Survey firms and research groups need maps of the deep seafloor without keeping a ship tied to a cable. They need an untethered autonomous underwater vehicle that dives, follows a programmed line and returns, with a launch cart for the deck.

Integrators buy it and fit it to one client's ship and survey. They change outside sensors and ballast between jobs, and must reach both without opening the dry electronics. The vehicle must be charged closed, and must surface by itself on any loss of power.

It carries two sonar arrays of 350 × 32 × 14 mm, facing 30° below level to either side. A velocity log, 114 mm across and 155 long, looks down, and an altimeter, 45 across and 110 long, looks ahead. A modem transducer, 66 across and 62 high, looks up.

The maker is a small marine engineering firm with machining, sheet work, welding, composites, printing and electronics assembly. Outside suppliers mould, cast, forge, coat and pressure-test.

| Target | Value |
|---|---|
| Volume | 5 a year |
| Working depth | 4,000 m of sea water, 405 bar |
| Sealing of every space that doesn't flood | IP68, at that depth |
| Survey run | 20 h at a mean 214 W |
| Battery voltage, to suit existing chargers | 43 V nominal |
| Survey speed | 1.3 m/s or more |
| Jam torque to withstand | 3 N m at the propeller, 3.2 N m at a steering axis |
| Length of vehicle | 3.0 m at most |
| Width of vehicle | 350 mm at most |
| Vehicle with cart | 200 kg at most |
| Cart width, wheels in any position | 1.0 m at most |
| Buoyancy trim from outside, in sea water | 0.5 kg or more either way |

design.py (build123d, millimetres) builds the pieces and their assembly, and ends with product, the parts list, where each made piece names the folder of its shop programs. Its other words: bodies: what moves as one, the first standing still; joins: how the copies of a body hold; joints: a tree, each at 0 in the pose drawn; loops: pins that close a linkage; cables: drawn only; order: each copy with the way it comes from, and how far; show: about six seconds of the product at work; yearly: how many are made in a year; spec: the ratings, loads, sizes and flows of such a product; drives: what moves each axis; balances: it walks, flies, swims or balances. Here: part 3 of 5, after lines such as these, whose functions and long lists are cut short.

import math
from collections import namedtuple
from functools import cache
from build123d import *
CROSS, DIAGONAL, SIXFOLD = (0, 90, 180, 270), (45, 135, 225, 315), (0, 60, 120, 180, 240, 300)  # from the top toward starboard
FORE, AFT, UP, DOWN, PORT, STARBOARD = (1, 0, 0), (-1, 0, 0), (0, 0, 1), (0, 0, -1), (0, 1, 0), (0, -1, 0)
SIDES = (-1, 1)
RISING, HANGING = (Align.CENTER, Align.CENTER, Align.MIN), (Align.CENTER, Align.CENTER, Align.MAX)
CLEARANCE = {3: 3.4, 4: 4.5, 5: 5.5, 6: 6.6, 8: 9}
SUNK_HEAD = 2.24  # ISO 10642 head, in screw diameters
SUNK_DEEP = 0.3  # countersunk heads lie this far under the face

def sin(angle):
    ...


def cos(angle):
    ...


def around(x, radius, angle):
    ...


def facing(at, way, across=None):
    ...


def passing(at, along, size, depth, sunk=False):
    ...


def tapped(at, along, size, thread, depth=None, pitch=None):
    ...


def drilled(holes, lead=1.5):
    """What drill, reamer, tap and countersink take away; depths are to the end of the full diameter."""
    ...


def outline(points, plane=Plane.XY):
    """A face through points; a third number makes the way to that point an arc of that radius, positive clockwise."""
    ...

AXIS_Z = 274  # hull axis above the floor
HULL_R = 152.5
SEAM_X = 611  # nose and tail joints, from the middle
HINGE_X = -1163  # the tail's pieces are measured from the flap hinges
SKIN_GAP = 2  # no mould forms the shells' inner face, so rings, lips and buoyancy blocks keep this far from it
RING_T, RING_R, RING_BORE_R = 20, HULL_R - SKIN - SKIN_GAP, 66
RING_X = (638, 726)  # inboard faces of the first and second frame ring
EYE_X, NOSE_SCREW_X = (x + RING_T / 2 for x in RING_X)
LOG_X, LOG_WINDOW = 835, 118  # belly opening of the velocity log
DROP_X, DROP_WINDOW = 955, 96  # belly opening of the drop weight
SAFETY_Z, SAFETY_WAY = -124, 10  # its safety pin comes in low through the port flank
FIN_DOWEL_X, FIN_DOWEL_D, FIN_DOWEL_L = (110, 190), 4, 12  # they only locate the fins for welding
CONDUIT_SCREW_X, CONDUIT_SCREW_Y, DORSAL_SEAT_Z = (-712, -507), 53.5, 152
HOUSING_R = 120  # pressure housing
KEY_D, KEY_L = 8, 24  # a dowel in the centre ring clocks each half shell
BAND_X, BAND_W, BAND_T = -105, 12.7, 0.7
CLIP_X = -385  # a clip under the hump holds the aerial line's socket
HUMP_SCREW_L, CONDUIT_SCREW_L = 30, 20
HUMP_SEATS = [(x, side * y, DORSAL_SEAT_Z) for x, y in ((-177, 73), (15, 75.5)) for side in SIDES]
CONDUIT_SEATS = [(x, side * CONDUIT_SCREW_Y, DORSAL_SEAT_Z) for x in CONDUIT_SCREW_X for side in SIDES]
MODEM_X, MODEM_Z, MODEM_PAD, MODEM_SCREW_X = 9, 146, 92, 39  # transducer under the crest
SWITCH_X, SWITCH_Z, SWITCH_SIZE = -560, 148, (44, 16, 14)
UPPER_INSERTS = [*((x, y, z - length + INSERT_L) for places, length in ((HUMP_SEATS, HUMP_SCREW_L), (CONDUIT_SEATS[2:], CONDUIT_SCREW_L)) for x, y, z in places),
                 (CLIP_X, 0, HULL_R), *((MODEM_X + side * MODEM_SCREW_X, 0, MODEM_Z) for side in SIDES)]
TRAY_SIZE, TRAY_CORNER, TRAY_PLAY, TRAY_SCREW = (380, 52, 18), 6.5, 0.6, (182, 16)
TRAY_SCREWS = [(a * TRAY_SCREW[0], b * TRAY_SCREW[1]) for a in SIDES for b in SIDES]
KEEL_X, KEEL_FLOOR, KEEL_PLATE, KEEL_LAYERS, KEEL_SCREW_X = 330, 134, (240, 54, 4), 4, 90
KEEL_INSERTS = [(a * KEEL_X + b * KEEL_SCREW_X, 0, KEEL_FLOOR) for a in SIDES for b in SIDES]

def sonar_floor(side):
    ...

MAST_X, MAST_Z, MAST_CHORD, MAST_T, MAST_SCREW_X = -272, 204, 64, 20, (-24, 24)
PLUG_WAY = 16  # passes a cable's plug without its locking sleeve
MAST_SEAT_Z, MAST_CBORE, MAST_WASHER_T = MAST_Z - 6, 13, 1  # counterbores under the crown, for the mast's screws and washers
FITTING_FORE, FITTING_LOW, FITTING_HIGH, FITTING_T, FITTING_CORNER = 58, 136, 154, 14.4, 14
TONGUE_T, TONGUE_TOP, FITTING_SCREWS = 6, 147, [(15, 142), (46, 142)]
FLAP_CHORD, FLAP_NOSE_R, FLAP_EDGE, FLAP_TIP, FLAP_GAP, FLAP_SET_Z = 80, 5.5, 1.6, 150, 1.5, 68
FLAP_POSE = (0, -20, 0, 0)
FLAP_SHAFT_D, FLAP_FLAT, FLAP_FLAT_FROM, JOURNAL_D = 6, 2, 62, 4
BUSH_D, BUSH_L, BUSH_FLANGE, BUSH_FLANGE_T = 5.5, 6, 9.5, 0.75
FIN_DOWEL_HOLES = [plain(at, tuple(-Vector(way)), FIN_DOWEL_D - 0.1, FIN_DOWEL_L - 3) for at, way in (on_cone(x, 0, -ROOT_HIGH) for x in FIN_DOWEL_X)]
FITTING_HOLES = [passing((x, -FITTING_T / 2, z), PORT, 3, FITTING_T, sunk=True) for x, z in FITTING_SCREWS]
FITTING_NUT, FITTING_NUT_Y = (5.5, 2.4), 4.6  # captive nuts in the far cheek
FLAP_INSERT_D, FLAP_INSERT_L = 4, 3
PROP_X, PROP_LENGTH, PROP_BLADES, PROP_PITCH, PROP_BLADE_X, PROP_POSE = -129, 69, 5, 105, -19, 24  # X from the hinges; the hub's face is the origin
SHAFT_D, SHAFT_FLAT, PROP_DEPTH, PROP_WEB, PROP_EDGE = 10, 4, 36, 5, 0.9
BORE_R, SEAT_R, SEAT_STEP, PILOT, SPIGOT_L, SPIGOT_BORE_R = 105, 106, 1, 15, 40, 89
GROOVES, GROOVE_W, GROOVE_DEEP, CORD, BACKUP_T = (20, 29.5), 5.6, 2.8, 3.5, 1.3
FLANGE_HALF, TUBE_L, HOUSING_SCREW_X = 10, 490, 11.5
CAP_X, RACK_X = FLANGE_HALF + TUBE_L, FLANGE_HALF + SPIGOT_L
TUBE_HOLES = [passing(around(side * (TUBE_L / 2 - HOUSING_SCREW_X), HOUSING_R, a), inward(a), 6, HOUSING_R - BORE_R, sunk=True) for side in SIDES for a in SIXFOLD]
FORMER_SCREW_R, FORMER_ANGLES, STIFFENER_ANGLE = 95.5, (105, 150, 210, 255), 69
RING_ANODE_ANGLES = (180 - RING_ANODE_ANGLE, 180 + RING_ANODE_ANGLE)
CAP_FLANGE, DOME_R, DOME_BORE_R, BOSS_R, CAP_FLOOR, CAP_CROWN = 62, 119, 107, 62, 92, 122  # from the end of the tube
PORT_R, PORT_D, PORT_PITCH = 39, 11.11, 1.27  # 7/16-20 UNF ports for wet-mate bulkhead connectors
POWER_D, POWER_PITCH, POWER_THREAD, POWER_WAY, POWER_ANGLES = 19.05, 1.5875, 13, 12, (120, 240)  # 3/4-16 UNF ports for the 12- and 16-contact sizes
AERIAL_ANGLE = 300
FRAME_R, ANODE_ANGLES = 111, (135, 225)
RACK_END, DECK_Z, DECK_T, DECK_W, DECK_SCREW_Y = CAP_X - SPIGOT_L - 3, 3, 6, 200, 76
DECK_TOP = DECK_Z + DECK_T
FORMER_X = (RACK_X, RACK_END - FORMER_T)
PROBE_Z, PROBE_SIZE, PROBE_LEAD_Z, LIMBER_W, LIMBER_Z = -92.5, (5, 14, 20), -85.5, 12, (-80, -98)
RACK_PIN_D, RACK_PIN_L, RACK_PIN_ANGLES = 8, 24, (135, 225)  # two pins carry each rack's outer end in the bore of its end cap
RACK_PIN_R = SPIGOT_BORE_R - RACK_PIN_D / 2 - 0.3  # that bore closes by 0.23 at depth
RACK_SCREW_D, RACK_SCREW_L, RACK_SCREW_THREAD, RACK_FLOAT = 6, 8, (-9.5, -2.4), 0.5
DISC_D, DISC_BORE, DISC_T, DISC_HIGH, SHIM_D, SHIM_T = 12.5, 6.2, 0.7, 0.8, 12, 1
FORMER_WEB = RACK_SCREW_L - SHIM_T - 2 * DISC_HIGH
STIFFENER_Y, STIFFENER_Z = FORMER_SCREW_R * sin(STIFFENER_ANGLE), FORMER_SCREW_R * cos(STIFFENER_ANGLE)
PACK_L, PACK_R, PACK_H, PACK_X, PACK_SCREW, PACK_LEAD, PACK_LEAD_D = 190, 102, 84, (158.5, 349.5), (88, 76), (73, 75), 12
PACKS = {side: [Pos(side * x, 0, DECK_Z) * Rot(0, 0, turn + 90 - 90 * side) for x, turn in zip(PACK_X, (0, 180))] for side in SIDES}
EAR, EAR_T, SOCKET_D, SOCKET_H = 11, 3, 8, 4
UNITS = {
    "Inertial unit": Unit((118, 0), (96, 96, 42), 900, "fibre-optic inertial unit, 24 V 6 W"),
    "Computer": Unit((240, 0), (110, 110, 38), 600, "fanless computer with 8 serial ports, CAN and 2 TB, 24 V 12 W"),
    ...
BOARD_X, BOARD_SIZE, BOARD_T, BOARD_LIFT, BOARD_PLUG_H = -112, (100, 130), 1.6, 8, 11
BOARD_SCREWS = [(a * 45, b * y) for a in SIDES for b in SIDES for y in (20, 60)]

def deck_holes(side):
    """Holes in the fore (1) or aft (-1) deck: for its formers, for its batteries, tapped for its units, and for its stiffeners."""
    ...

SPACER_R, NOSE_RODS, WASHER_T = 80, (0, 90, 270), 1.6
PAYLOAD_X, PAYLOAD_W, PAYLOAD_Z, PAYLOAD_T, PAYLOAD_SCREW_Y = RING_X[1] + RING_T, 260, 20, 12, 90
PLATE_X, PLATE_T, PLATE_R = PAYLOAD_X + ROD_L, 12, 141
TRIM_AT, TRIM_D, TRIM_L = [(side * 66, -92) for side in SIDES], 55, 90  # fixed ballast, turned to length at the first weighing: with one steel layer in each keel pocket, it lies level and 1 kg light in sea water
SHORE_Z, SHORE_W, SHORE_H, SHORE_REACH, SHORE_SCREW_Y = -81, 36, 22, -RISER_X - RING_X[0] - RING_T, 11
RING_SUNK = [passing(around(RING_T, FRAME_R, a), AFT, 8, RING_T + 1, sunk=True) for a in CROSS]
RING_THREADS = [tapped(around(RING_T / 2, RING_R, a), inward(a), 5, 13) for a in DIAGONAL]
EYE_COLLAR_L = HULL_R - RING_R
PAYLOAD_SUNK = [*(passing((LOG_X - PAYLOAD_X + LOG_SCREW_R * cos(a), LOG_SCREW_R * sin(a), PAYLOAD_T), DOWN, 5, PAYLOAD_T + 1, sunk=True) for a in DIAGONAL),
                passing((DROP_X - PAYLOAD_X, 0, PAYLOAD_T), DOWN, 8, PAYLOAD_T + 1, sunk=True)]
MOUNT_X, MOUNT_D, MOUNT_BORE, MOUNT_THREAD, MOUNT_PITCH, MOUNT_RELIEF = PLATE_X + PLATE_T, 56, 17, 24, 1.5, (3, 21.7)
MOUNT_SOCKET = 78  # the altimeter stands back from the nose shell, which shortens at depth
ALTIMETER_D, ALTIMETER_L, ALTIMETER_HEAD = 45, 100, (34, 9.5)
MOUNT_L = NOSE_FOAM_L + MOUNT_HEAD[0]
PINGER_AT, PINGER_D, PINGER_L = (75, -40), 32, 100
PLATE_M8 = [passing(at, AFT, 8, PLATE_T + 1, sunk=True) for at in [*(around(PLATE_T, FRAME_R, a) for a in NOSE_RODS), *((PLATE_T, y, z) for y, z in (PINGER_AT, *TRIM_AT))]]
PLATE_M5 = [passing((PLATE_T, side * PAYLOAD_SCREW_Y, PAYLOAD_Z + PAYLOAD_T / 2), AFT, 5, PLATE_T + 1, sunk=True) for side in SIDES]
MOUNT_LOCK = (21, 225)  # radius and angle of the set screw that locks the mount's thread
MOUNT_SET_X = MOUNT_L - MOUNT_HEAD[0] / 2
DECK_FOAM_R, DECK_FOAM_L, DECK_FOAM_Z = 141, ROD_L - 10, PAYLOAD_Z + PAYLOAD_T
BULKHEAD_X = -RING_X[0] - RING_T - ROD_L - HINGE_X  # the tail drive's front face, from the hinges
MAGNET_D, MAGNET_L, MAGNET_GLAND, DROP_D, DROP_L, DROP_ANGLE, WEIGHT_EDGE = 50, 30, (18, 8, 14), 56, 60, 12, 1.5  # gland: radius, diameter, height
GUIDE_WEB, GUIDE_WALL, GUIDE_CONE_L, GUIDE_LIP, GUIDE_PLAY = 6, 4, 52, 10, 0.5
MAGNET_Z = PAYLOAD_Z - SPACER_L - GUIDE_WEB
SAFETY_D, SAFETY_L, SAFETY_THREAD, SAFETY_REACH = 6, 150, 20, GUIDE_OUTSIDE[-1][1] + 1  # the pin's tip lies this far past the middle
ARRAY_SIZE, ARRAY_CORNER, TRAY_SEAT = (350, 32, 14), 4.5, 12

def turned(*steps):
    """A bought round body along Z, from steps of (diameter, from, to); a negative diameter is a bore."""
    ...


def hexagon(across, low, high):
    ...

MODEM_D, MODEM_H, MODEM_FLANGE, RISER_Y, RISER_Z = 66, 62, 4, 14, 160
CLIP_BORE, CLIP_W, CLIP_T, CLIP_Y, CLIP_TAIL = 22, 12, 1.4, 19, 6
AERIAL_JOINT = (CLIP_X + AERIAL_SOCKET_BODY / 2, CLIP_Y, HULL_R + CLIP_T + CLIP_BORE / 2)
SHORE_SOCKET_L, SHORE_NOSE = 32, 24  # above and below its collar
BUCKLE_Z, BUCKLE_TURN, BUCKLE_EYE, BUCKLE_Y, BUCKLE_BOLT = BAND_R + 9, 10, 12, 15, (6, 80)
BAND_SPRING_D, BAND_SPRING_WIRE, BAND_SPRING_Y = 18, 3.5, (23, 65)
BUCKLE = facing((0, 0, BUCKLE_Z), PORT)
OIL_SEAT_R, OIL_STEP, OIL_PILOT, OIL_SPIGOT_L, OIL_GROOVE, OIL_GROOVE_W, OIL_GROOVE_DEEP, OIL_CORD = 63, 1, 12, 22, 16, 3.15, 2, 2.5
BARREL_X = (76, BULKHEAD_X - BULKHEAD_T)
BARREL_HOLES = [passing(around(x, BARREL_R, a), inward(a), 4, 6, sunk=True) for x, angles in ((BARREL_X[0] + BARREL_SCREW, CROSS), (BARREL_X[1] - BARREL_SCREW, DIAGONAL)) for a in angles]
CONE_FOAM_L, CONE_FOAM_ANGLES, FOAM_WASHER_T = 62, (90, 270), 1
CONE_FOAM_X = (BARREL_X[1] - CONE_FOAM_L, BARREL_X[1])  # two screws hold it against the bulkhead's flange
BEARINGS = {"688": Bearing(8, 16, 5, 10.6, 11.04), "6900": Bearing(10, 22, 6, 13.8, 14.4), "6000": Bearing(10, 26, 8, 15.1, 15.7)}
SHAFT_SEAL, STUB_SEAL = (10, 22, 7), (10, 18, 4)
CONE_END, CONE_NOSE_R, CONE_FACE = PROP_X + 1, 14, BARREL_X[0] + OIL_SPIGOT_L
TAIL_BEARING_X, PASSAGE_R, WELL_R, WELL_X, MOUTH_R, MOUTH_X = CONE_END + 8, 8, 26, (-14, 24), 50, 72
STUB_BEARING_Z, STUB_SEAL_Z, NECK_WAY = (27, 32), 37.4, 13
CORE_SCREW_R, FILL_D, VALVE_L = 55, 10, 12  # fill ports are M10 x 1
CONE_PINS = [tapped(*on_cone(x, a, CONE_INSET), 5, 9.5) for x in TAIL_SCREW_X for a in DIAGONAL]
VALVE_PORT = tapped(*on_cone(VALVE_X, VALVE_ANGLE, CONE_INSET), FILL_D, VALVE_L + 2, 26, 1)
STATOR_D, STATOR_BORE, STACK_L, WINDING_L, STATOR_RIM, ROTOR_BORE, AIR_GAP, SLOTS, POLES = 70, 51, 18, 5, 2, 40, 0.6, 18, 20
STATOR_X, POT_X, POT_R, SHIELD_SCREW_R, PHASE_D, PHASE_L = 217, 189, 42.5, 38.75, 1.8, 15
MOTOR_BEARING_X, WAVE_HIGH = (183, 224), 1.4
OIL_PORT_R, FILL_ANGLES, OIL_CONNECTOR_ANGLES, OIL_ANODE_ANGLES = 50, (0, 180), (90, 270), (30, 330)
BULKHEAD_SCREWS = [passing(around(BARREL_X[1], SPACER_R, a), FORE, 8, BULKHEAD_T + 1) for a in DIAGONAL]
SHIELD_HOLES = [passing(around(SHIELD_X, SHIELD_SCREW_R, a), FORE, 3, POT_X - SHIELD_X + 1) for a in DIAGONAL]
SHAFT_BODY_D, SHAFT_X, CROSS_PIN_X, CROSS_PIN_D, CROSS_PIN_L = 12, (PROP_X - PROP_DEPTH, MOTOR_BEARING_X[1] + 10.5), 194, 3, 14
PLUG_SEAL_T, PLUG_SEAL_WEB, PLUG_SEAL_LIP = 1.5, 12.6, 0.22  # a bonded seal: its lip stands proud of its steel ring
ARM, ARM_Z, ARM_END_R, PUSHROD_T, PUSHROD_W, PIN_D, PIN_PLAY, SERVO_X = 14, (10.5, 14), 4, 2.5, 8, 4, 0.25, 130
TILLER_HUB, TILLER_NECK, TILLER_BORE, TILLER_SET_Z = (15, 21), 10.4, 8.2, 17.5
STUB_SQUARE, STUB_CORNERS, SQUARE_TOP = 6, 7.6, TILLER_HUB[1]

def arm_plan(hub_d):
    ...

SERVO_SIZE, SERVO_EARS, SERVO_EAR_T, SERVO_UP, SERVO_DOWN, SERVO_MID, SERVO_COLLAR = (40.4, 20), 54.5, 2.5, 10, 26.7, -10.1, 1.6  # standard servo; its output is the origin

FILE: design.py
SERVO_SCREWS = [(SERVO_MID + a * 24.75, b * 5) for a in SIDES for b in SIDES]
CORE_X, CORE_SIDE, CORE_WALL, CORE_BOSS, CORE_ARM = (88, 152), 56, 6, 25, (12, 6, 59.5)
SERVO_Z, CORE_LIFT = CORE_SIDE / 2 + SERVO_EAR_T, 2.5  # the tail board stands on the bosses, with its pins clear of the walls
CORE_BOSSES = [(a * CORE_BOSS, b * CORE_BOSS) for a in SIDES for b in SIDES]
CORE_HOLES = [passing(around(CONE_FACE + CORE_ARM[1], CORE_SCREW_R, a), AFT, 4, CORE_ARM[1] + 0.1) for a in DIAGONAL]
TAIL_BOARD_R, TAIL_BOARD_BORE_R, TAIL_HEADER_R, TAIL_INLET_R, TAIL_INLET_ANGLE = 47, 10, 38, 33, 247


@cache
def make_servo_case():
    with BuildPart() as case:
        with BuildSketch(Plane((SERVO_MID, 0, -SERVO_DOWN))):
            RectangleRounded(*SERVO_SIZE, 1)
        extrude(amount=SERVO_DOWN + SERVO_UP)
        with BuildSketch():
            with Locations((SERVO_MID, 0)):
                RectangleRounded(SERVO_EARS, SERVO_SIZE[1], 1.6)
            with Locations(*SERVO_SCREWS):
                Circle(2.2, mode=Mode.SUBTRACT)
        extrude(amount=SERVO_EAR_T)
        with Locations((0, 0, SERVO_UP)):
            Cylinder(6.5, SERVO_COLLAR, align=RISING)
        with Locations((0, 0, SERVO_UP + SERVO_COLLAR)):
            Hole(3.05, 2)
    return case.part


@cache
def make_servo_horn():
    low, high = SERVO_Z - ARM_Z[1], SERVO_Z - ARM_Z[0]
    with BuildPart() as horn:
        add(turned((5.9, SERVO_UP + SERVO_COLLAR - 2, low), (9, SERVO_UP + SERVO_COLLAR + 0.5, high), (5.4, high, high + 1.5)))
        extrude(Location((0, 0, low), (0, 0, 180)) * arm_plan(9), high - low)
        with Locations((0, -ARM, low)):
            Cylinder(1.5, high - low, align=RISING, mode=Mode.SUBTRACT)
    return horn.part


def make_servo_core():
    with BuildPart() as core:
        with BuildSketch(Plane.YZ.offset(CORE_X[0])):
            RectangleRounded(CORE_SIDE, CORE_SIDE, 3)
            Rectangle(CORE_SIDE - 2 * CORE_WALL, CORE_SIDE - 2 * CORE_WALL, mode=Mode.SUBTRACT)
        extrude(amount=CORE_X[1] - CORE_X[0] - CORE_LIFT)
        with BuildSketch(Plane.YZ.offset(CORE_X[0])):
            with Locations(*CORE_BOSSES):
                Circle(5)
        extrude(amount=CORE_X[1] - CORE_X[0])
        for x, reach in ((CONE_FACE, CORE_ARM[2]), (CONE_FACE - CORE_ARM[1], MOUTH_R - 0.2)):  # four feet, and their pilots in the end cone
            with BuildSketch(Plane.YZ.offset(x)):
                with PolarLocations(CORE_BOSS / cos(45), 4, 45):
                    Rectangle(CORE_SIDE, CORE_ARM[0], align=(Align.MIN, Align.CENTER))
                Circle(reach, mode=Mode.INTERSECT)
            extrude(amount=CORE_ARM[1])
        for a in CROSS:
            with BuildSketch(Plane(Rot(a, 0, 0) * Pos(SERVO_X, 0, CORE_SIDE / 2))):
                with Locations((SERVO_MID, 0)):
                    Rectangle(SERVO_SIZE[0] + 0.5, SERVO_SIZE[1] + 0.5)
                RectangleRounded(19, ARM + 5.5, 3, align=(Align.CENTER, Align.MIN))  # the horn and its pin go in here
                with Locations(*SERVO_SCREWS):
                    Circle(1.15)
            extrude(amount=-CORE_WALL, mode=Mode.SUBTRACT)
        with BuildSketch(Plane.YZ.offset(CORE_X[1])):
            with Locations(*CORE_BOSSES):
                Circle(1.15)
        extrude(amount=-10, mode=Mode.SUBTRACT)
        add(drilled([hole._replace(depth=CORE_ARM[1]) for hole in CORE_HOLES]), mode=Mode.SUBTRACT)
    return core.part


def make_tail_board():
    with BuildPart() as board:
        with BuildSketch():
            Circle(TAIL_BOARD_R)
            Circle(TAIL_BOARD_BORE_R, mode=Mode.SUBTRACT)
            with Locations(*CORE_BOSSES):
                Circle(1.6, mode=Mode.SUBTRACT)
        extrude(amount=BOARD_T)
    return board.part


# ---------------------------------------------------------------- Launch cart, of 38 mm T-slot profile with 8 mm slots

CART_X, PROFILE, SLOT_W, SLOT_LIP, SLOT_DEEP, SLOT_ROOM, PROFILE_CORE = 7, 38, 8.2, 3, 11.5, 18, 6.8
RAIL_L, RAIL_INSIDE, RAIL_Z = 1182, 175, (84, 189)
RAIL_Y, RAIL_OUTSIDE, POST_Z = RAIL_INSIDE + PROFILE / 2, RAIL_INSIDE + PROFILE, (RAIL_Z[0] + PROFILE / 2, RAIL_Z[1] - PROFILE / 2)
CASTOR_X, CASTOR_Y, CASTOR_HOLE, OUTRIGGER_L, CROSS_X = 363.5, 332, 34.5, 166, 503.5  # a tyre swings 113 round its swivel, and passes the lower rail by 6
CRADLE_X, CRADLE_T, CRADLE_LOW, CRADLE_EDGE, CRADLE_WRAP, LINER_T = (-569, 0, 569), 36, 80, 4, 85, 3
GUSSET_W, GUSSET_T, CART_PLATE_T, POST_SCREW_Z = 34, 5, 6, 120
POST_HOLE = [passing((POST_SCREW_Z - sum(POST_Z) / 2, PROFILE / 2, 0), STARBOARD, 8, PROFILE + 1)]


def profile_section():
    face, lip, floor = PROFILE / 2, PROFILE / 2 - SLOT_LIP, PROFILE / 2 - SLOT_DEEP
    half = [(face + 1, SLOT_W / 2), (lip, SLOT_W / 2), (lip, SLOT_ROOM / 2), (SLOT_ROOM / 2 + 3, SLOT_ROOM / 2), (floor, floor - 3)]
    with BuildSketch() as section:
        RectangleRounded(PROFILE, PROFILE, 3)
        Circle(PROFILE_CORE / 2, mode=Mode.SUBTRACT)
        with PolarLocations(0, 4):
            Polygon(*half, *[(x, -y) for x, y in reversed(half)], align=None, mode=Mode.SUBTRACT)
        with GridLocations(PROFILE - 10, PROFILE - 10, 2, 2):
            Circle(2.2, mode=Mode.SUBTRACT)
    return section.sketch


def sawn(length, holes=()):
    with BuildPart() as profile:
        extrude(Plane.YZ.offset(-length / 2) * profile_section(), length)
        if holes:
            add(drilled(holes), mode=Mode.SUBTRACT)
    return profile.part


@cache
def make_rail():
    return sawn(RAIL_L)


@cache
def make_post():
    return sawn(POST_Z[1] - POST_Z[0], POST_HOLE)


@cache
def make_outrigger():
    return sawn(OUTRIGGER_L)


@cache
def make_cross_member():
    return sawn(2 * RAIL_INSIDE)


CRADLE_THREADS = [tapped((0, side * RAIL_INSIDE, z + PROFILE - AXIS_Z), (0, -side, 0), 8, 17) for side in SIDES for z in RAIL_Z]
SHOULDER_Y = (HULL_R + LINER_T + CRADLE_EDGE * (1 - cos(CRADLE_WRAP))) / sin(CRADLE_WRAP)  # where the cradle's level top begins


def cradle_edge(lift, way=1):
    """The cradle's upper edge, raised by lift, toward port (1) or starboard (-1): top, shoulder, flare, seat, and up the other side."""
    r, bend = HULL_R + LINER_T - lift, CRADLE_EDGE + lift
    seat, flare = (r * sin(CRADLE_WRAP), -r * cos(CRADLE_WRAP)), (SHOULDER_Y - bend * sin(CRADLE_WRAP), bend * cos(CRADLE_WRAP) - CRADLE_EDGE)
    points = [(-RAIL_INSIDE, lift), (-SHOULDER_Y, lift), (-flare[0], flare[1], bend), (-seat[0], seat[1]), (*seat, -r), flare, (SHOULDER_Y, lift, bend), (RAIL_INSIDE, lift)]
    return [(way * y, z, *[way * radius for radius in arc]) for y, z, *arc in points]


@cache
def make_cradle():
    with BuildPart() as cradle:
        extrude(outline([*cradle_edge(0), *[(side * RAIL_INSIDE, CRADLE_LOW - AXIS_Z) for side in (1, -1)]], Plane.YZ), CRADLE_T / 2, both=True)
        add(drilled(CRADLE_THREADS), mode=Mode.SUBTRACT)
    return cradle.part


@cache
def make_cradle_liner():  # rubber on paint holds the vehicle with 1 kN or more along the cart
    with BuildPart() as liner:
        extrude(outline(cradle_edge(LINER_T) + cradle_edge(0, -1), Plane.YZ), CRADLE_T / 2, both=True)
    return liner.part


SIDE_PLATE_SCREWS = [(side * x, y) for side in SIDES for x, y in ((66, 0), (104, 0), (CASTOR_HOLE, RAIL_Z[1] - RAIL_Z[0]))]
SIDE_PLATE_BOLTS = [(side * CASTOR_HOLE, POST_SCREW_Z - RAIL_Z[0]) for side in SIDES]
JOINT_PITCH, JOINT_PLATE_L = 34, 106
JOINT_PLATE_X = (JOINT_PITCH - CROSS_X, CROSS_X)


def side_plate_outline():
    top, rise = CASTOR_HOLE + PROFILE / 2, POST_Z[1] - POST_Z[0]
    half = [(top + rise, -PROFILE / 2), (top + rise, PROFILE / 2), (top, PROFILE / 2 + rise), (top, 1.5 * PROFILE + rise)]
    with BuildSketch() as plan:
        Polygon(*half, *[(-x, y) for x, y in reversed(half)], align=None)
        fillet(plan.vertices(), 3)
        with Locations(*SIDE_PLATE_SCREWS, *SIDE_PLATE_BOLTS):
            Circle(CLEARANCE[8] / 2, mode=Mode.SUBTRACT)
    return plan.sketch


@cache
def make_side_plate():
    with BuildPart() as plate:
        extrude(side_plate_outline(), CART_PLATE_T)
    return plate.part


def joining_plate_outline():
    with BuildSketch() as plan:
        RectangleRounded(JOINT_PLATE_L, 2 * PROFILE, 3)
        with GridLocations(JOINT_PITCH, PROFILE, 3, 2):
            Circle(CLEARANCE[8] / 2, mode=Mode.SUBTRACT)
    return plan.sketch


@cache
def make_joining_plate():
    with BuildPart() as plate:
        extrude(joining_plate_outline(), CART_PLATE_T)
    return plate.part


GUSSET_SEATS = [Pos(PROFILE / 2, 0, GUSSET_T), facing((GUSSET_T, 0, PROFILE / 2), FORE, UP)]


@cache
def make_gusset():
    with BuildPart() as gusset:
        with BuildSketch(Plane.XZ):
            Polygon((0, 0), (PROFILE, 0), (PROFILE, GUSSET_T), (GUSSET_T, PROFILE), (0, PROFILE), align=None)
            Polygon((GUSSET_T, GUSSET_T), (PROFILE - GUSSET_T, GUSSET_T), (GUSSET_T, PROFILE - GUSSET_T), align=None, mode=Mode.SUBTRACT)
        extrude(amount=GUSSET_W / 2, both=True)
        for seat, access in zip(GUSSET_SEATS, (15, 16)):
            with Locations(seat):
                Cylinder(access / 2, PROFILE, align=RISING, mode=Mode.SUBTRACT)
                Cylinder(CLEARANCE[8] / 2, GUSSET_T, align=HANGING, mode=Mode.SUBTRACT)
    return gusset.part


NUT_T, NUT_RIB = 6.4, 1.2


@cache
def make_slot_nut():
    half = [(3.9, NUT_RIB), (3.9, 0), (6.75, 0), (6.75, -4), (4.35, -NUT_T)]
    with BuildPart() as nut:
        extrude(outline([*half, *[(-y, z) for y, z in reversed(half)]], Plane.YZ), 10, both=True)
        Hole(4)
    return nut.part


WHEEL_D, WHEEL_W, RIM_D, WHEEL_HUB, CASTOR_OFFSET, AXLE_D = 145, 44, 102, 48, 40, 10
CASTOR_PLATE, CASTOR_PLATE_T, RACE_R, FORK_TOP, FORK_T = 92, 4, 29, -16, 3
FORK_WINDOW, HUB_BOLT_R, HUB_BOLTS, TREAD_Y, TREAD_BLOCKS = (-14, -36, 11), 26, 3, 6, 30
CASTOR_POSE = (180, 180, 240, 180)
AXLE = Location((-CASTOR_OFFSET, 0, WHEEL_D / 2 - POST_Z[1]), (90, 0, 0))


@cache
def make_castor_plate():
    with BuildPart() as plate:
        with BuildSketch():
            RectangleRounded(CASTOR_PLATE, CASTOR_PLATE, 8)
            with GridLocations(2 * CASTOR_HOLE, 2 * CASTOR_HOLE, 2, 2):
                Circle(CLEARANCE[8] / 2, mode=Mode.SUBTRACT)
        extrude(amount=-CASTOR_PLATE_T)
        add(turned((2 * RACE_R, -10, -1), (12, FORK_TOP - FORK_T - 0.2, -1), (20, FORK_TOP - FORK_T - 2.5, FORK_TOP - FORK_T - 0.2)))
    return plate.part

@cache
def make_castor_fork():
    x, _, z = AXLE.position
    with BuildPart() as fork:
        with BuildSketch(Plane.YZ):
            with Locations((0, FORK_TOP - WHEEL_D)):
                RectangleRounded(WHEEL_HUB + 2 * FORK_T, 2 * WHEEL_D, 3 * FORK_T)
                RectangleRounded(WHEEL_HUB, 2 * WHEEL_D - 2 * FORK_T, 2 * FORK_T, mode=Mode.SUBTRACT)
        extrude(amount=WHEEL_D, both=True)
        side = [(RACE_R, FORK_TOP), (RACE_R, FORK_TOP - 12), (x + 13, z - 12), (x - 18, z + 2, 18), (-RACE_R, FORK_TOP)]
        extrude(outline(side, Plane.XZ), WHEEL_HUB, both=True, mode=Mode.INTERSECT)
        with Locations((FORK_WINDOW[0], 0, FORK_WINDOW[1])):
            Box(FORK_WINDOW[2], 2 * WHEEL_HUB, FORK_WINDOW[2], mode=Mode.SUBTRACT)
        add(turned((2 * RACE_R - 4, FORK_TOP, -10)))
        Cylinder(6.1, 2 * (FORK_T - FORK_TOP), mode=Mode.SUBTRACT)
        with Locations(AXLE):
            Cylinder(AXLE_D / 2, WHEEL_HUB + 2 * FORK_T)
            for face in SIDES:  # axle bolt, nut and side brake lever
                add(hexagon(16, *sorted((face * (WHEEL_HUB / 2 + FORK_T), face * (WHEEL_HUB / 2 + FORK_T + 8)))))
            lever = [(-38, 14), (-36, 4), (-10, -14), (24, -20), (30, -12), (8, 12)]
            add(extrude(outline(lever, Plane.XY.offset(-WHEEL_HUB / 2 - FORK_T - 2.5)), 2.5, dir=UP, mode=Mode.PRIVATE))
    return fork.part


@cache
def make_castor_rim():
    half = [(AXLE_D / 2 + 0.1, WHEEL_HUB / 2 - 0.2), (13, WHEEL_HUB / 2 - 0.2), (16, 14), (34, 12), (38, 6), (RIM_D / 2 - 8, 8), (RIM_D / 2 - 3, 19), (RIM_D / 2, 19)]
    with BuildPart() as rim:
        revolve(outline([*half, *[(r, -z) for r, z in reversed(half)]], Plane.XZ), Axis.Z)
        with PolarLocations(HUB_BOLT_R, HUB_BOLTS, 30):  # bolts that join its two halves
            add(hexagon(10, -17, 17))
    return rim.part


@cache
def make_castor_tyre():
    with BuildPart() as tyre:
        with BuildSketch(Plane.XZ) as section:
            with Locations((RIM_D / 2, 0)):
                Rectangle((WHEEL_D - RIM_D) / 2, WHEEL_W, align=(Align.MIN, Align.CENTER))
            fillet(section.vertices().group_by(Axis.X)[-1], 14)
            chamfer(section.vertices().group_by(Axis.X)[0], 3)
            with Locations(*[(WHEEL_D / 2, side * TREAD_Y) for side in SIDES]):
                Rectangle(3, 2, mode=Mode.SUBTRACT)
        revolve(axis=Axis.Z)
        with Locations(*[(0, 0, side * WHEEL_W / 2) for side in SIDES]), PolarLocations(WHEEL_D / 2, TREAD_BLOCKS):
            Box(11, 2.5, 20, mode=Mode.SUBTRACT)
    return tyre.part


# ---------------------------------------------------------------- Standard parts

CAP_HEAD, KEY = {3: 5.5, 4: 7, 5: 8.5, 8: 13}, {3: 2, 4: 2.5, 5: 3, 6: 4, 8: 5}


@cache
def make_screw(standard, d, length):
    r, tip = d / 2, min(0.12 * d, 0.6)
    head, top, key = {
        "ISO4762": ([(r, 0), (CAP_HEAD.get(d, d) / 2, 0), (CAP_HEAD.get(d, d) / 2, 0.9 * d), (CAP_HEAD.get(d, d) / 2 - 0.1 * d, d)], d, KEY.get(d + 1, 6)),
        "ISO10642": ([(r, r - SUNK_HEAD * r), (SUNK_HEAD * r, 0)], 0, KEY.get(d)),
        "ISO7380": ([(r, 0), (1.75 * r, 0), (1.75 * r, 0.08 * d), (0.75 * r, 0.55 * d, -d)], 0.55 * d, KEY.get(d)),
        "ISO4026": ([(r, 0)], 0, r),
        "ISO4017": ([(r, 0)], 0, None),
        "TAPPING": ([(r, 0), (1.9 * r, 0), (1.9 * r, 0.48 * d), (1.25 * r, 0.83 * d)], 0.83 * d, 0.6 * d),
    }[standard]
    with BuildPart() as screw:
        point = [(0.2 * r, -length), (r, 0.8 * d - length)] if standard == "TAPPING" else [(r - tip, -length), (r, tip - length)]
        revolve(outline([(0, -length), *point, *head, (0, top)], Plane.XZ), Axis.Z)
        add(hexagon(key, top - 0.4 * d, top), mode=Mode.SUBTRACT) if key else add(hexagon(CAP_HEAD[d], 0, 5.3))
    return screw.part


@cache
def make_rack_screw():
    with BuildPart() as screw:
        add(turned((5, *RACK_SCREW_THREAD), (3.86, RACK_SCREW_THREAD[1], 0), (RACK_SCREW_D, 0, RACK_SCREW_L), (10, RACK_SCREW_L, RACK_SCREW_L + 4.5)))
        rims = screw.edges().filter_by(GeomType.CIRCLE).sort_by(Axis.Z)
        chamfer([rims[0], rims[-1]], 0.4)
        add(hexagon(3, RACK_SCREW_L + 2.1, RACK_SCREW_L + 4.5), mode=Mode.SUBTRACT)
    return screw.part


@cache
def make_disc_spring():  # as fitted; it is 1 high when free
    with BuildPart() as disc:
        revolve(outline([(DISC_D / 2, 0), (DISC_D / 2, DISC_T), (DISC_BORE / 2, DISC_HIGH), (DISC_BORE / 2, DISC_HIGH - DISC_T)], Plane.XZ), Axis.Z)
    return disc.part


@cache
def make_dowel(d, length):
    with BuildPart() as dowel:
        Cylinder(d / 2, length, align=RISING)
        chamfer(dowel.edges().filter_by(GeomType.CIRCLE), 0.3)
    return dowel.part


@cache
def make_insert(outside, length, size=4):
    return turned((outside, -length, 0), (-size, -length, 0))


@cache
def make_nut():
    with BuildPart() as nut:
        add(hexagon(FITTING_NUT[0], 0, FITTING_NUT[1]))
        Hole(1.5)
    return nut.part


@cache
def make_lock_nut():
    with BuildPart() as nut:
        add(hexagon(CAP_HEAD[8], 0, 6.8))
        with Locations((0, 0, 6.8)):
            Cone(6.1, 5.2, 2.4, align=RISING)
        Hole(4)
    return nut.part


@cache
def make_washer(bore, outside, thick):
    return turned((outside, 0, thick), (-bore, 0, thick))


@cache
def make_grommet():
    return turned((PACK_LEAD_D, 0, DECK_T), (PACK_LEAD_D + 0.8, -1.5, 0), (PACK_LEAD_D + 3, DECK_T, DECK_T + 1.5), (4 - PACK_LEAD_D, -1.5, DECK_T + 1.5))


@cache
def make_board_standoff():
    with BuildPart() as standoff:
        add([hexagon(5.5, 0, BOARD_LIFT), turned((3, -5, 0))])
        add(turned((3, 2, BOARD_LIFT)), mode=Mode.SUBTRACT)
    return standoff.part


@cache
def make_inner_ring(size):
    bearing = BEARINGS[size]
    with BuildPart() as ring:
        add(turned((bearing.inner, 0, bearing.width), (-bearing.bore, 0, bearing.width)))
        chamfer(ring.edges().filter_by(GeomType.CIRCLE).sort_by(SortBy.RADIUS)[:2], 0.3)
    return ring.part


@cache
def make_outer_ring(size):
    bearing = BEARINGS[size]
    with BuildPart() as ring:
        add(turned((bearing.outside, 0, bearing.width), (-bearing.outer, 0, bearing.width)))
        chamfer(ring.edges().filter_by(GeomType.CIRCLE).sort_by(SortBy.RADIUS)[2:], 0.3)
    return ring.part


@cache
def make_o_ring(bore, cord):
    with BuildPart() as ring:
        Torus((bore + cord) / 2, cord / 2)
    return ring.part


@cache
def make_backup_ring():
    return turned((2 * SEAT_R - 0.1, 0, BACKUP_T), (-2 * (SEAT_R - GROOVE_DEEP), 0, BACKUP_T))


@cache
def make_lip_seal(shaft, outside, width):
    """Its open side, toward the oil, is +Z."""
    ring = [(0.93, 0), (1, 0.1), (1, 0.9), (0.93, 1), (0.76, 1), (0.72, 0.95), (0.72, 0.28), (0.35, 0.28), (0.3, 0.42), (0.35, 0.56), (0.5, 0.62), (0.5, 0.88), (0.27, 0.95), (0, 0.72), (0.24, 0.28), (0.26, 0)]
    with BuildPart() as seal:
        revolve(outline([(shaft / 2 + a * (outside - shaft) / 2, b * width) for a, b in ring], Plane.XZ), Axis.Z)
    return seal.part


def make_wave_washer():
    wave = (WAVE_HIGH - 0.3) / 2
    rims = [Edge.make_spline([(d / 2 * cos(a), d / 2 * sin(a), wave + wave * cos(3 * a)) for a in range(0, 360, 10)], periodic=True) for d in (21.4, 25.6)]
    with BuildPart() as washer:
        extrude(Face.make_surface_from_curves(*rims), amount=0.3, dir=UP)
    return washer.part


@cache
def make_bush():
    return turned((BUSH_D, BUSH_FLANGE_T - BUSH_L, 0), (BUSH_FLANGE, 0, BUSH_FLANGE_T), (-JOURNAL_D, -BUSH_L, BUSH_FLANGE_T))


# ---------------------------------------------------------------- Places

def seats(frames, holes):
    """Where screws sit in these holes, on each of these frames."""
    return [frame * facing(Vector(h.at) + Vector(h.along) * SUNK_DEEP * bool(h.sink), -Vector(h.along)) for frame in frames for h in holes]


def axial(frame, x, way=FORE, radius=0, angles=(0,)):
    """Places with their Z along the hull."""
    return [frame * Rot(a, 0, 0) * facing((x, 0, radius), way, PORT) for a in angles]


def nuts(screws, grip):
    return [at * Pos(0, 0, -grip - SLOT_LIP) for at in screws]


HULL, TAIL, CART, ABOUT = Pos(0, 0, AXIS_Z), Pos(HINGE_X, 0, AXIS_Z), Pos(CART_X, 0, 0), Rot(0, 0, 180)
NOSE, LOWER, MAST_AT, SPIN = HULL * Pos(SEAM_X, 0, 0), HULL * Rot(180, 0, 0), HULL * Pos(MAST_X, 0, MAST_Z), TAIL * Rot(PROP_POSE, 0, 0)
ENDS = {-1: HULL * ABOUT, 1: HULL}
TUBES = [HULL * Pos(side * (FLANGE_HALF + TUBE_L / 2), 0, 0) for side in SIDES]
CAPS = [ENDS[side] * Pos(CAP_X, 0, 0) for side in SIDES]
SHOULDERS = [axial(ENDS[side], x, way)[0] for x, way in ((FLANGE_HALF, FORE), (CAP_X, AFT)) for side in SIDES]
FORMERS = [ENDS[side] * Pos(x, 0, 0) for x in FORMER_X for side in SIDES]
PORT_X = CAP_X + CAP_CROWN
AFT_PORTS, FORE_PORTS = (dict(zip(SIXFOLD, axial(HULL, side * PORT_X, (side, 0, 0), PORT_R, SIXFOLD))) for side in SIDES)
DRIVE_PORTS = axial(TAIL, BULKHEAD_X, FORE, OIL_PORT_R, OIL_CONNECTOR_ANGLES)
TWO_WAY, FOUR_WAY, EIGHT_WAY = ([AFT_PORTS[aft], FORE_PORTS[fore]] for aft, fore in ((0, 60), (60, 300), (180, 180)))  # switch and magnet, modem and altimeter, shore socket and log
POWER_PORTS = [AFT_PORTS[POWER_ANGLES[0]], *(FORE_PORTS[a] for a in POWER_ANGLES), DRIVE_PORTS[0]]  # motor and sonar arrays
SERVO_PORTS, AERIAL_PORTS = [AFT_PORTS[POWER_ANGLES[1]], DRIVE_PORTS[1]], [AFT_PORTS[AERIAL_ANGLE], HULL * facing(AERIAL_JOINT, FORE)]
RACK_SCREWS = [at for angles in (FORMER_ANGLES, (-STIFFENER_ANGLE, STIFFENER_ANGLE)) for side in SIDES for at in axial(ENDS[side], RACK_X, FORE, FORMER_SCREW_R, angles)]
BAND = HULL * Pos(BAND_X, 0, 0) * Rot(BUCKLE_TURN, 0, 0)
STIFFENERS = [ENDS[side] * Pos(0, b * STIFFENER_Y, 0) for side in SIDES for b in SIDES]
EYES = [HULL * Rot(a, 0, 0) * Pos(EYE_X, 0, RING_R) for a in DIAGONAL]
KEEL = [LOWER * Pos(side * KEEL_X, 0, KEEL_FLOOR + layer * KEEL_PLATE[2]) for layer in range(KEEL_LAYERS) for side in SIDES]
RINGS = [HULL * Pos(RING_X[0], 0, 0), HULL * Pos(PAYLOAD_X, 0, 0) * ABOUT, HULL * ABOUT * Pos(RING_X[0], 0, 0)]
PAYLOAD, PLATE, MOUNT = HULL * Pos(PAYLOAD_X, 0, PAYLOAD_Z), HULL * Pos(PLATE_X, 0, 0), HULL * Pos(MOUNT_X, 0, 0)
ALTIMETER_X = MOUNT_X + MOUNT_L - MOUNT_SOCKET
SHORE = HULL * Pos(-RING_X[0] - RING_T, 0, SHORE_Z)
SHORE_SOCKET = SHORE * facing((-SHORE_REACH, 0, -SHORE_H / 2), DOWN)
TRAYS = [LOWER * sonar_floor(side).location for side in SIDES]
LOWER_INSERTS = [tray * Pos(x, y, 0) for tray in TRAYS for x, y in TRAY_SCREWS] + [LOWER * Pos(*at) for at in KEEL_INSERTS]
FINS = [TAIL * Rot(a, 0, 0) for a in CROSS]
FLAPS = [fin * Rot(0, 0, pose) for fin, pose in zip(FINS, FLAP_POSE)]
HORNS = [fin * Pos(SERVO_X, 0, 0) * Rot(0, 0, pose) for fin, pose in zip(FINS, FLAP_POSE)]
STUB_BEARINGS = [fin * Pos(0, 0, z) for z in STUB_BEARING_Z for fin in FINS]
MOTOR, TAIL_BOARD = axial(TAIL, STATOR_X, AFT, 0, [180 / SLOTS]), axial(TAIL, CORE_X[1])
MOTOR_BEARINGS, OIL_FILLS = [axial(TAIL, x)[0] for x in MOTOR_BEARING_X], axial(TAIL, BULKHEAD_X, FORE, OIL_PORT_R, FILL_ANGLES)

CORNERS = [(a, b) for a in SIDES for b in SIDES]
LEGS = [(a * CASTOR_X + c * CASTOR_HOLE, b, c) for a, b in CORNERS for c in SIDES]  # a post and an outrigger each
CRADLES = [CART * Pos(x, 0, AXIS_Z) for x in CRADLE_X]
CASTORS = [CART * Pos(a * CASTOR_X, b * CASTOR_Y, POST_Z[1]) for a, b in CORNERS]
FORKS = [castor * Rot(0, 0, pose) for castor, pose in zip(CASTORS, CASTOR_POSE)]
SIDE_PLATES = [CART * facing((a * CASTOR_X, b * RAIL_INSIDE, RAIL_Z[0]), (0, -b, 0), (b, 0, 0)) for a, b in CORNERS]
CRADLE_GUSSETS = [CART * facing((x, b * RAIL_INSIDE, z + PROFILE / 2), UP, (0, b, 0)) for x in CRADLE_X for b in SIDES for z in RAIL_Z]
POST_GUSSETS = [CART * facing((x + c * PROFILE / 2, b * RAIL_Y, POST_Z[1]), DOWN, (c, 0, 0)) for x, b, c in LEGS]
OUTRIGGER_GUSSETS = [CART * facing((x, b * RAIL_OUTSIDE, POST_Z[1]), DOWN, (0, b, 0)) for x, b, c in LEGS]
UNDER_RAIL = RAIL_Z[0] - PROFILE / 2 - CART_PLATE_T

SEATS = {  # the screws of each fastening
    "tubes": seats(TUBES, TUBE_HOLES),
    **{f"{end} probe": [former * facing((-PROBE_SIZE[0], 0, PROBE_Z), AFT)] for former, end in zip(FORMERS[2:], ("aft", "fore"))},
    **{f"{end} {what}": places for side, end in zip(SIDES, ("aft", "fore")) for what, places in (
        ("deck, inner", seats([HULL], deck_holes(side)[0][:2])), ("deck, outer", seats([HULL], deck_holes(side)[0][2:])), ("batteries", seats([HULL], deck_holes(side)[1])),
        ("units", [HULL * Pos(*h.at) * Pos(0, 0, EAR_T) for h in deck_holes(side)[2] if h.tap == 4]), ("stiffeners", seats([HULL], deck_holes(side)[3])))},
    "power board": [HULL * Pos(BOARD_X + x, y, DECK_TOP + BOARD_LIFT + BOARD_T) for x, y in BOARD_SCREWS],
    "trays": [tray * Pos(x, y, TRAY_SEAT) for tray in TRAYS for x, y in TRAY_SCREWS],
    "keel": [LOWER * Pos(x, y, z + KEEL_LAYERS * KEEL_PLATE[2]) for x, y, z in KEEL_INSERTS],
    "transducer": [HULL * Pos(x, y, z + MODEM_FLANGE) for x, y, z in UPPER_INSERTS[-2:]],
    "clip": [HULL * Pos(CLIP_X, 0, HULL_R + 2 * CLIP_T)],
    "hump": [HULL * Pos(*at) for at in HUMP_SEATS],
    "conduit, aft": [HULL * Pos(*at) for at in CONDUIT_SEATS[:2]],
    "conduit, fore": [HULL * Pos(*at) for at in CONDUIT_SEATS[2:]],
    "mast": [HULL * facing((MAST_X + x, 0, MAST_SEAT_Z - MAST_WASHER_T), DOWN) for x in MAST_SCREW_X],
    "first ring": seats(RINGS[:1], RING_SUNK),
    "spacers, aft": axial(HULL, RING_X[0] - WASHER_T, AFT, SPACER_R, DIAGONAL),
    "spacers, fore": axial(HULL, PAYLOAD_X + WASHER_T, FORE, SPACER_R, DIAGONAL),
    "nose rods": seats(RINGS[1:2], [hole for hole, a in zip(RING_SUNK, CROSS) if a in NOSE_RODS]),
    "payload deck": [HULL * facing((RING_X[1], side * PAYLOAD_SCREW_Y, PAYLOAD_Z + PAYLOAD_T / 2), AFT) for side in SIDES],
    "log": seats([PAYLOAD], PAYLOAD_SUNK[:4]),
    "hanger": seats([PAYLOAD], PAYLOAD_SUNK[4:]),
    "plate, rods": seats([PLATE], PLATE_M8),
    "plate, deck": seats([PLATE], PLATE_M5),
    "mount": axial(PLATE, 0, AFT, MOUNT_LOCK[0], MOUNT_LOCK[1:]),
    "altimeter": [MOUNT * Pos(MOUNT_SET_X, 0, ALTIMETER_D / 2 + 12)],
    "nose shell": seats(RINGS[1:2], RING_THREADS),
    "tail rim": [at * Pos(0, 0, SKIN_GAP - 0.2) for at in seats(RINGS[2:], RING_THREADS)],  # set to each moulding's bore; the rim slides on them
    "aft ring": seats(RINGS[2:], RING_SUNK),
    "shore bracket": [SHORE * facing((RING_T, side * SHORE_SCREW_Y, 0), FORE) for side in SIDES],
    "shore socket": [SHORE * facing((-SHORE_REACH - PLUG_WAY / 2 - 12, 0, 0), AFT)],
    "tail rods": axial(HULL, WASHER_T - RING_X[0], FORE, SPACER_R, DIAGONAL),
    "tail drive": seats([TAIL], BULKHEAD_SCREWS),
    "cone foam": axial(TAIL, CONE_FOAM_X[0] - FOAM_WASHER_T, AFT, SPACER_R, CONE_FOAM_ANGLES),
    "barrel": seats([TAIL], BARREL_HOLES),
    "shield": seats([TAIL], SHIELD_HOLES),
    "core": seats([TAIL], CORE_HOLES),
    "servos": [fin * Pos(SERVO_X + x, y, SERVO_Z) for fin in FINS for x, y in SERVO_SCREWS],
    "tail board": [TAIL_BOARD[0] * Pos(x, y, BOARD_T) for x, y in CORE_BOSSES],
    "tillers": [flap * facing((STUB_SQUARE / 2 + 4, 0, TILLER_SET_Z), FORE) for flap in FLAPS],
    "tail shell": seats([TAIL], CONE_PINS),
    "flaps": [flap * facing((0, FLAP_FLAT + 3, FLAP_SET_Z), PORT) for flap in FLAPS],
    "fittings": seats(FINS, FITTING_HOLES),
    "propeller": axial(SPIN, SHAFT_X[0] - PROP_WEB, AFT),
    "cross members": [CART * facing((a * CROSS_X, b * (RAIL_Y - PROFILE), UNDER_RAIL), DOWN, PORT) for a, b in CORNERS],
    "joining plates": [CART * facing((x + c * JOINT_PITCH, b * RAIL_Y, UNDER_RAIL), DOWN, FORE) for x in JOINT_PLATE_X for b, c in CORNERS],
    "side plates": [plate * Pos(x, y, CART_PLATE_T) for plate in SIDE_PLATES for x, y in SIDE_PLATE_SCREWS],
    "posts": [CART * facing((x, b * RAIL_OUTSIDE, POST_SCREW_Z), (0, b, 0)) for x, b, c in LEGS],
    "gussets, rails": [at * GUSSET_SEATS[0] * Rot(0, 0, 90) for at in CRADLE_GUSSETS] + [at * GUSSET_SEATS[0] for at in POST_GUSSETS],
    "gussets, posts": [at * GUSSET_SEATS[1] for at in POST_GUSSETS + OUTRIGGER_GUSSETS],
    "gussets, outriggers": [at * GUSSET_SEATS[0] for at in OUTRIGGER_GUSSETS],
    "gussets, cradles": [at * GUSSET_SEATS[1] for at in CRADLE_GUSSETS],
    "castors": [castor * facing((a * CASTOR_HOLE, b * CASTOR_HOLE, -CASTOR_PLATE_T), DOWN, PORT) for castor in CASTORS for a, b in CORNERS],
}
SCREWS = {  # standard, thread, length, and the fastenings that take it
    "Cap screw M3x6": ("ISO4762", 3, 6, ["power board"]),
    "Cap screw M3x10": ("ISO4762", 3, 10, ["aft probe", "fore probe"]),
    "Cap screw M3x16": ("ISO4762", 3, 16, ["shield"]),
    "Cap screw M4x8": ("ISO4762", 4, 8, ["aft units", "fore units", "clip"]),
    "Cap screw M4x12": ("ISO4762", 4, 12, ["transducer", "core"]),
    "Cap screw M4x16": ("ISO4762", 4, 16, ["aft deck, inner", "aft deck, outer", "fore deck, inner", "fore deck, outer"]),
    "Cap screw M4x20": ("ISO4762", 4, CONDUIT_SCREW_L, ["trays", "conduit, fore"]),
    "Cap screw M4x25": ("ISO4762", 4, 25, ["conduit, aft"]),
    "Cap screw M4x30": ("ISO4762", 4, HUMP_SCREW_L, ["hump"]),
    "Cap screw M5x8": ("ISO4762", 5, 8, ["tail shell"]),
    "Cap screw M5x10": ("ISO4762", 5, 10, ["nose shell"]),
    "Cap screw M5x16": ("ISO4762", 5, 16, ["propeller"]),
    "Cap screw M5x35": ("ISO4762", 5, 35, ["payload deck", "shore bracket"]),
    "Cap screw M5x70": ("ISO4762", 5, 70, ["cone foam"]),
    "Cap screw M8x25": ("ISO4762", 8, 25, ["tail drive"]),
    "Cap screw M8x35": ("ISO4762", 8, 35, ["spacers, aft", "spacers, fore", "tail rods"]),
    "Sunk screw M3x14": ("ISO10642", 3, 14, ["fittings"]),
    "Sunk screw M4x10": ("ISO10642", 4, 10, ["barrel"]),
    "Sunk screw M4x12": ("ISO10642", 4, 12, ["aft stiffeners", "fore stiffeners"]),
    "Sunk screw M5x14": ("ISO10642", 5, 14, ["aft batteries", "fore batteries"]),
    "Sunk screw M5x20": ("ISO10642", 5, 20, ["log"]),
    "Sunk screw M5x25": ("ISO10642", 5, 25, ["plate, deck"]),
    "Sunk screw M6x20": ("ISO10642", 6, 20, ["tubes"]),
    "Sunk screw M8x25": ("ISO10642", 8, 25, ["hanger", "plate, rods"]),
    "Sunk screw M8x35": ("ISO10642", 8, 35, ["first ring", "nose rods", "aft ring"]),
    "Set screw M3x3": ("ISO4026", 3, 3, ["flaps"]),
    "Set screw M4x4": ("ISO4026", 4, 4, ["tillers"]),
    "Set screw M5x12": ("ISO4026", 5, 12, ["altimeter", "mount", "shore socket", "tail rim"]),
    "Keel screw": ("ISO7380", 4, 25, ["keel"]),
    "Short tapping screw": ("TAPPING", 2.9, 9.5, ["servos", "tail board"]),
    "Mast screw": ("TAPPING", 4.2, 19, ["mast"]),
    "Plate screw": ("ISO7380", 8, 16, ["cross members", "joining plates", "side plates"]),
    "Post screw": ("ISO7380", 8, 55, ["posts"]),
    "Gusset screw": ("ISO7380", 8, 16, ["gussets, rails", "gussets, posts", "gussets, outriggers"]),
    "Cradle screw": ("ISO7380", 8, 20, ["gussets, cradles"]),
    "Castor bolt": ("ISO4017", 8, 14, ["castors"]),
}
NUTS = {
    "cross members": nuts(SEATS["cross members"], CART_PLATE_T),
    "rails": nuts(SEATS["joining plates"] + SEATS["side plates"], CART_PLATE_T) + nuts(SEATS["gussets, rails"], GUSSET_T),
    "posts": nuts(SEATS["gussets, posts"], GUSSET_T),
    "outriggers": nuts(SEATS["gussets, outriggers"], GUSSET_T) + nuts(SEATS["castors"], CASTOR_PLATE_T),
}
WASHERS = {use: [at * Pos(0, 0, -WASHER_T) for at in SEATS[use]] for use in SCREWS["Cap screw M8x35"][3]}
PLACES = {
    "Nose shell": [NOSE], "Tail shell": [TAIL], "Upper shell": [HULL], "Lower shell": [LOWER], "Hump": [HULL], "Conduit": [HULL], "Mast": [MAST_AT],
    "Fin": FINS, "Tip fitting": FINS, "Flap": FLAPS, "Propeller": [SPIN * Pos(PROP_X, 0, 0)],
    "Band": [BAND], "Band spring": [BAND * BUCKLE], "Band nut": [BAND * BUCKLE * Pos(0, 0, BAND_SPRING_Y[1])],
    "Eye socket": EYES, "Eye bolt": [at * Pos(0, 0, EYE_COLLAR_L) for at in EYES], "Trim filler": KEEL[:-2], "Trim plate": KEEL[-2:],
    "Pressure tube": TUBES, "Centre ring": [HULL], "End cap": CAPS,
    "Housing O-ring": [at * Pos(0, 0, groove + (GROOVE_W - BACKUP_T) / 2) for at in SHOULDERS for groove in GROOVES],
    "Backup ring": [at * Pos(0, 0, groove + GROOVE_W - BACKUP_T) for at in SHOULDERS for groove in GROOVES],
    "Key dowel": [at * Pos(0, 0, HOUSING_R - KEY_L / 2) for at in (HULL, LOWER)],
    "Connector": EIGHT_WAY, "Plug": EIGHT_WAY, "Two-way connector": TWO_WAY, "Two-way plug": TWO_WAY, "Four-way connector": FOUR_WAY, "Four-way plug": FOUR_WAY,
    "Power connector": POWER_PORTS, "Power plug": POWER_PORTS, "Servo connector": SERVO_PORTS, "Servo plug": SERVO_PORTS,
    "Aerial connector": AERIAL_PORTS[:1], "Aerial socket": AERIAL_PORTS[1:], "Aerial plug": AERIAL_PORTS, "Cable clip": [HULL * Pos(CLIP_X, 0, HULL_R)],
    "Rack screw": RACK_SCREWS, "Shim ring": [at * Pos(0, 0, FORMER_WEB) for at in RACK_SCREWS],
    "Disc spring": [at * Pos(0, 0, RACK_SCREW_L - DISC_HIGH) * Rot(turn, 0, 0) for at in RACK_SCREWS for turn in (0, 180)],
    "Depth sensor": [FORE_PORTS[0]], "Relief valve": axial(CAPS[0], CAP_CROWN), "Vacuum port": axial(CAPS[1], CAP_CROWN),
    "Ring anode": [HULL * Rot(a, 0, 0) * Pos(0, 0, HOUSING_R) for a in RING_ANODE_ANGLES],
    "Stiffener": STIFFENERS, "Rack pin": [at for former in FORMERS[2:] for at in axial(former, 0, FORE, RACK_PIN_R, RACK_PIN_ANGLES)],
    "Anode": [*(at for cap in CAPS for at in axial(cap, CAP_FLANGE, FORE, FRAME_R, ANODE_ANGLES)), *axial(TAIL, BULKHEAD_X, FORE, OIL_PORT_R, OIL_ANODE_ANGLES)],
    "Inner former": FORMERS[:2], "Outer former": FORMERS[2:], "Aft deck": [HULL], "Fore deck": [HULL], "Battery": [HULL * at for side in SIDES for at in PACKS[side]],
    **{name: [HULL * Pos(*unit.at, DECK_TOP)] for name, unit in UNITS.items()},
    "Power board": [HULL * Pos(BOARD_X, 0, DECK_TOP + BOARD_LIFT)], "Board standoff": [HULL * Pos(BOARD_X + x, y, DECK_TOP) for x, y in BOARD_SCREWS],
    "Leak probe": [former * Pos(0, 0, PROBE_Z) * ABOUT for former in FORMERS[2:]], "Grommet": [HULL * at * Pos(*PACK_LEAD) for side in SIDES for at in PACKS[side]],
    "Antenna board": [MAST_AT * facing((0, BOARD_T / 2, 0), STARBOARD, FORE)],
    "Standoff": [at for cap in CAPS for at in axial(cap, CAP_FLANGE, FORE, FRAME_R, CROSS)], "Eye ring": RINGS[:1], "Frame ring": RINGS[1:],
    "Washer": [at for places in WASHERS.values() for at in places], "Mast washer": [at * Pos(0, 0, -MAST_WASHER_T) for at in SEATS["mast"]],
    "Shore bracket": [SHORE], "Shore socket": [SHORE_SOCKET], "Dummy plug": [SHORE_SOCKET * Pos(0, 0, SHORE_NOSE)],
    "Cap foam": CAPS, "Cone foam": [TAIL], "Foam washer": [at * Pos(0, 0, -FOAM_WASHER_T) for at in SEATS["cone foam"]],
    "Spacer": [*axial(HULL, RING_X[0] + RING_T, FORE, SPACER_R, DIAGONAL), HULL * Pos(DROP_X, 0, MAGNET_Z + GUIDE_WEB)],
    "Nose rod": axial(HULL, PAYLOAD_X, FORE, FRAME_R, NOSE_RODS), "Frame rod": axial(HULL, -RING_X[0] - RING_T, AFT, SPACER_R, DIAGONAL),
    "Payload deck": [PAYLOAD], "Nose plate": [PLATE], "Altimeter mount": [MOUNT], "Nose foam": [MOUNT], "Deck foam": [HULL * Pos(PLATE_X - 0.2 - DECK_FOAM_L, 0, 0)], "Tail foam": [TAIL],

    "Altimeter": axial(HULL, ALTIMETER_X), "Velocity log": [HULL * Pos(LOG_X, 0, PAYLOAD_Z)], "Pinger": [PLATE * facing((0, *PINGER_AT), FORE)],
    "Drop guide": [HULL * Pos(DROP_X, 0, MAGNET_Z)], "Drop magnet": [HULL * Pos(DROP_X, 0, MAGNET_Z)], "Drop weight": [HULL * Pos(DROP_X, 0, MAGNET_Z - MAGNET_L)],
    "Safety pin": [HULL * facing((DROP_X, SAFETY_L - SAFETY_REACH, SAFETY_Z), PORT, FORE)], "Trim weight": [PLATE * facing((0, y, z), AFT) for y, z in TRIM_AT],
    "Sonar tray": TRAYS, "Sonar array": [tray * Pos(0, 0, TRAY_SIZE[2] - ARRAY_SIZE[2]) for tray in TRAYS],
    "Transducer": [HULL * Pos(MODEM_X, 0, MODEM_Z)], "Magnetic switch": [HULL * Pos(SWITCH_X, 0, SWITCH_Z)],
    "Bonded insert": LOWER_INSERTS + [HULL * Pos(*at) for at in UPPER_INSERTS],
    "Slide nut": [HULL * Pos(CONDUIT_SCREW_X[0], 0, 0) * Rot(0, 0, turn) for turn in (180, 0)],
    "Flap insert": [flap * facing((0, FLAP_FLAT + FLAP_INSERT_L + 0.1, FLAP_SET_Z), PORT) for flap in FLAPS],
    "Nut": [fin * facing((x, FITTING_NUT_Y, z), PORT, FORE) for fin in FINS for x, z in FITTING_SCREWS],
    "Fin dowel": [fin * facing(Vector(h.at) - Vector(h.along) * (FIN_DOWEL_L - h.depth), h.along) for fin in FINS for h in FIN_DOWEL_HOLES],
    "End cone": [TAIL], "Barrel": [TAIL], "Motor bulkhead": [TAIL], "Shield": [TAIL], "Servo core": [TAIL], "Tail board": TAIL_BOARD,
    "Oil O-ring": [axial(TAIL, x + way * (OIL_GROOVE + OIL_GROOVE_W / 2))[0] for x, way in zip(BARREL_X, (1, -1))],
    "Compensator": axial(TAIL, BULKHEAD_X), "Fill valve": seats([TAIL], [VALVE_PORT]), "Plug seal ring": OIL_FILLS, "Plug seal lip": OIL_FILLS, "Fill plug": [at * Pos(0, 0, PLUG_SEAL_T) for at in OIL_FILLS],
    "Stator": MOTOR, "Windings": MOTOR, "Motor leads": MOTOR, "Rotor": MOTOR, "Rotor hub": [SPIN], "Propeller shaft": [SPIN], "Cross pin": [SPIN * Pos(CROSS_PIN_X, 0, 0)],
    "Motor bearing inner": MOTOR_BEARINGS, "Motor bearing outer": MOTOR_BEARINGS, "Wave washer": axial(TAIL, MOTOR_BEARING_X[0] - WAVE_HIGH),
    "Tail bearing inner": axial(TAIL, TAIL_BEARING_X), "Tail bearing outer": axial(TAIL, TAIL_BEARING_X), "Shaft seal": axial(TAIL, CONE_END),
    "Stub": FLAPS, "Tiller": FLAPS, "Flap shaft": FLAPS, "Stub bearing inner": STUB_BEARINGS, "Stub bearing outer": STUB_BEARINGS,
    "Stub seal": [fin * facing((0, 0, STUB_SEAL_Z + STUB_SEAL[2]), DOWN) for fin in FINS], "Bush": [fin * facing((0, 0, FITTING_LOW), DOWN) for fin in FINS],
    "Pushrod": [fin * Pos(-ARM * sin(pose), ARM * cos(pose), ARM_Z[1] + PIN_PLAY) for fin, pose in zip(FINS, FLAP_POSE)],
    "Linkage pin": [at * Pos(0, ARM, ARM_Z[1]) for at in FLAPS + HORNS],
    "Servo case": [fin * facing((SERVO_X, 0, SERVO_Z), DOWN, FORE) for fin in FINS], "Servo horn": [horn * facing((0, 0, SERVO_Z), DOWN, FORE) for horn in HORNS],
    "Rail": [CART * Pos(0, b * RAIL_Y, z) for z in RAIL_Z for b in SIDES],
    "Post": [CART * facing((x, b * RAIL_Y, sum(POST_Z) / 2), AFT, UP) for x, b, c in LEGS],
    "Outrigger": [CART * facing((x, b * (RAIL_OUTSIDE + OUTRIGGER_L / 2), RAIL_Z[1]), UP, (0, b, 0)) for x, b, c in LEGS],
    "Cross member": [CART * facing((a * CROSS_X, 0, RAIL_Z[0]), UP, PORT) for a in SIDES],
    "Cradle": CRADLES, "Cradle liner": CRADLES, "Side plate": SIDE_PLATES,
    "Lock nut": [plate * Pos(x, y, CART_PLATE_T) for plate in SIDE_PLATES for x, y in SIDE_PLATE_BOLTS],
    "Joining plate": [CART * Pos(x, b * RAIL_INSIDE, UNDER_RAIL) for x in JOINT_PLATE_X for b in SIDES],
    "Gusset": CRADLE_GUSSETS + POST_GUSSETS + OUTRIGGER_GUSSETS, "Slot nut": [at for places in NUTS.values() for at in places],
    "Castor plate": CASTORS, "Castor fork": FORKS, "Castor rim": [fork * AXLE for fork in FORKS], "Castor tyre": [fork * AXLE for fork in FORKS],
    **{name: [at for use in screw[3] for at in SEATS[use]] for name, screw in SCREWS.items()},
}
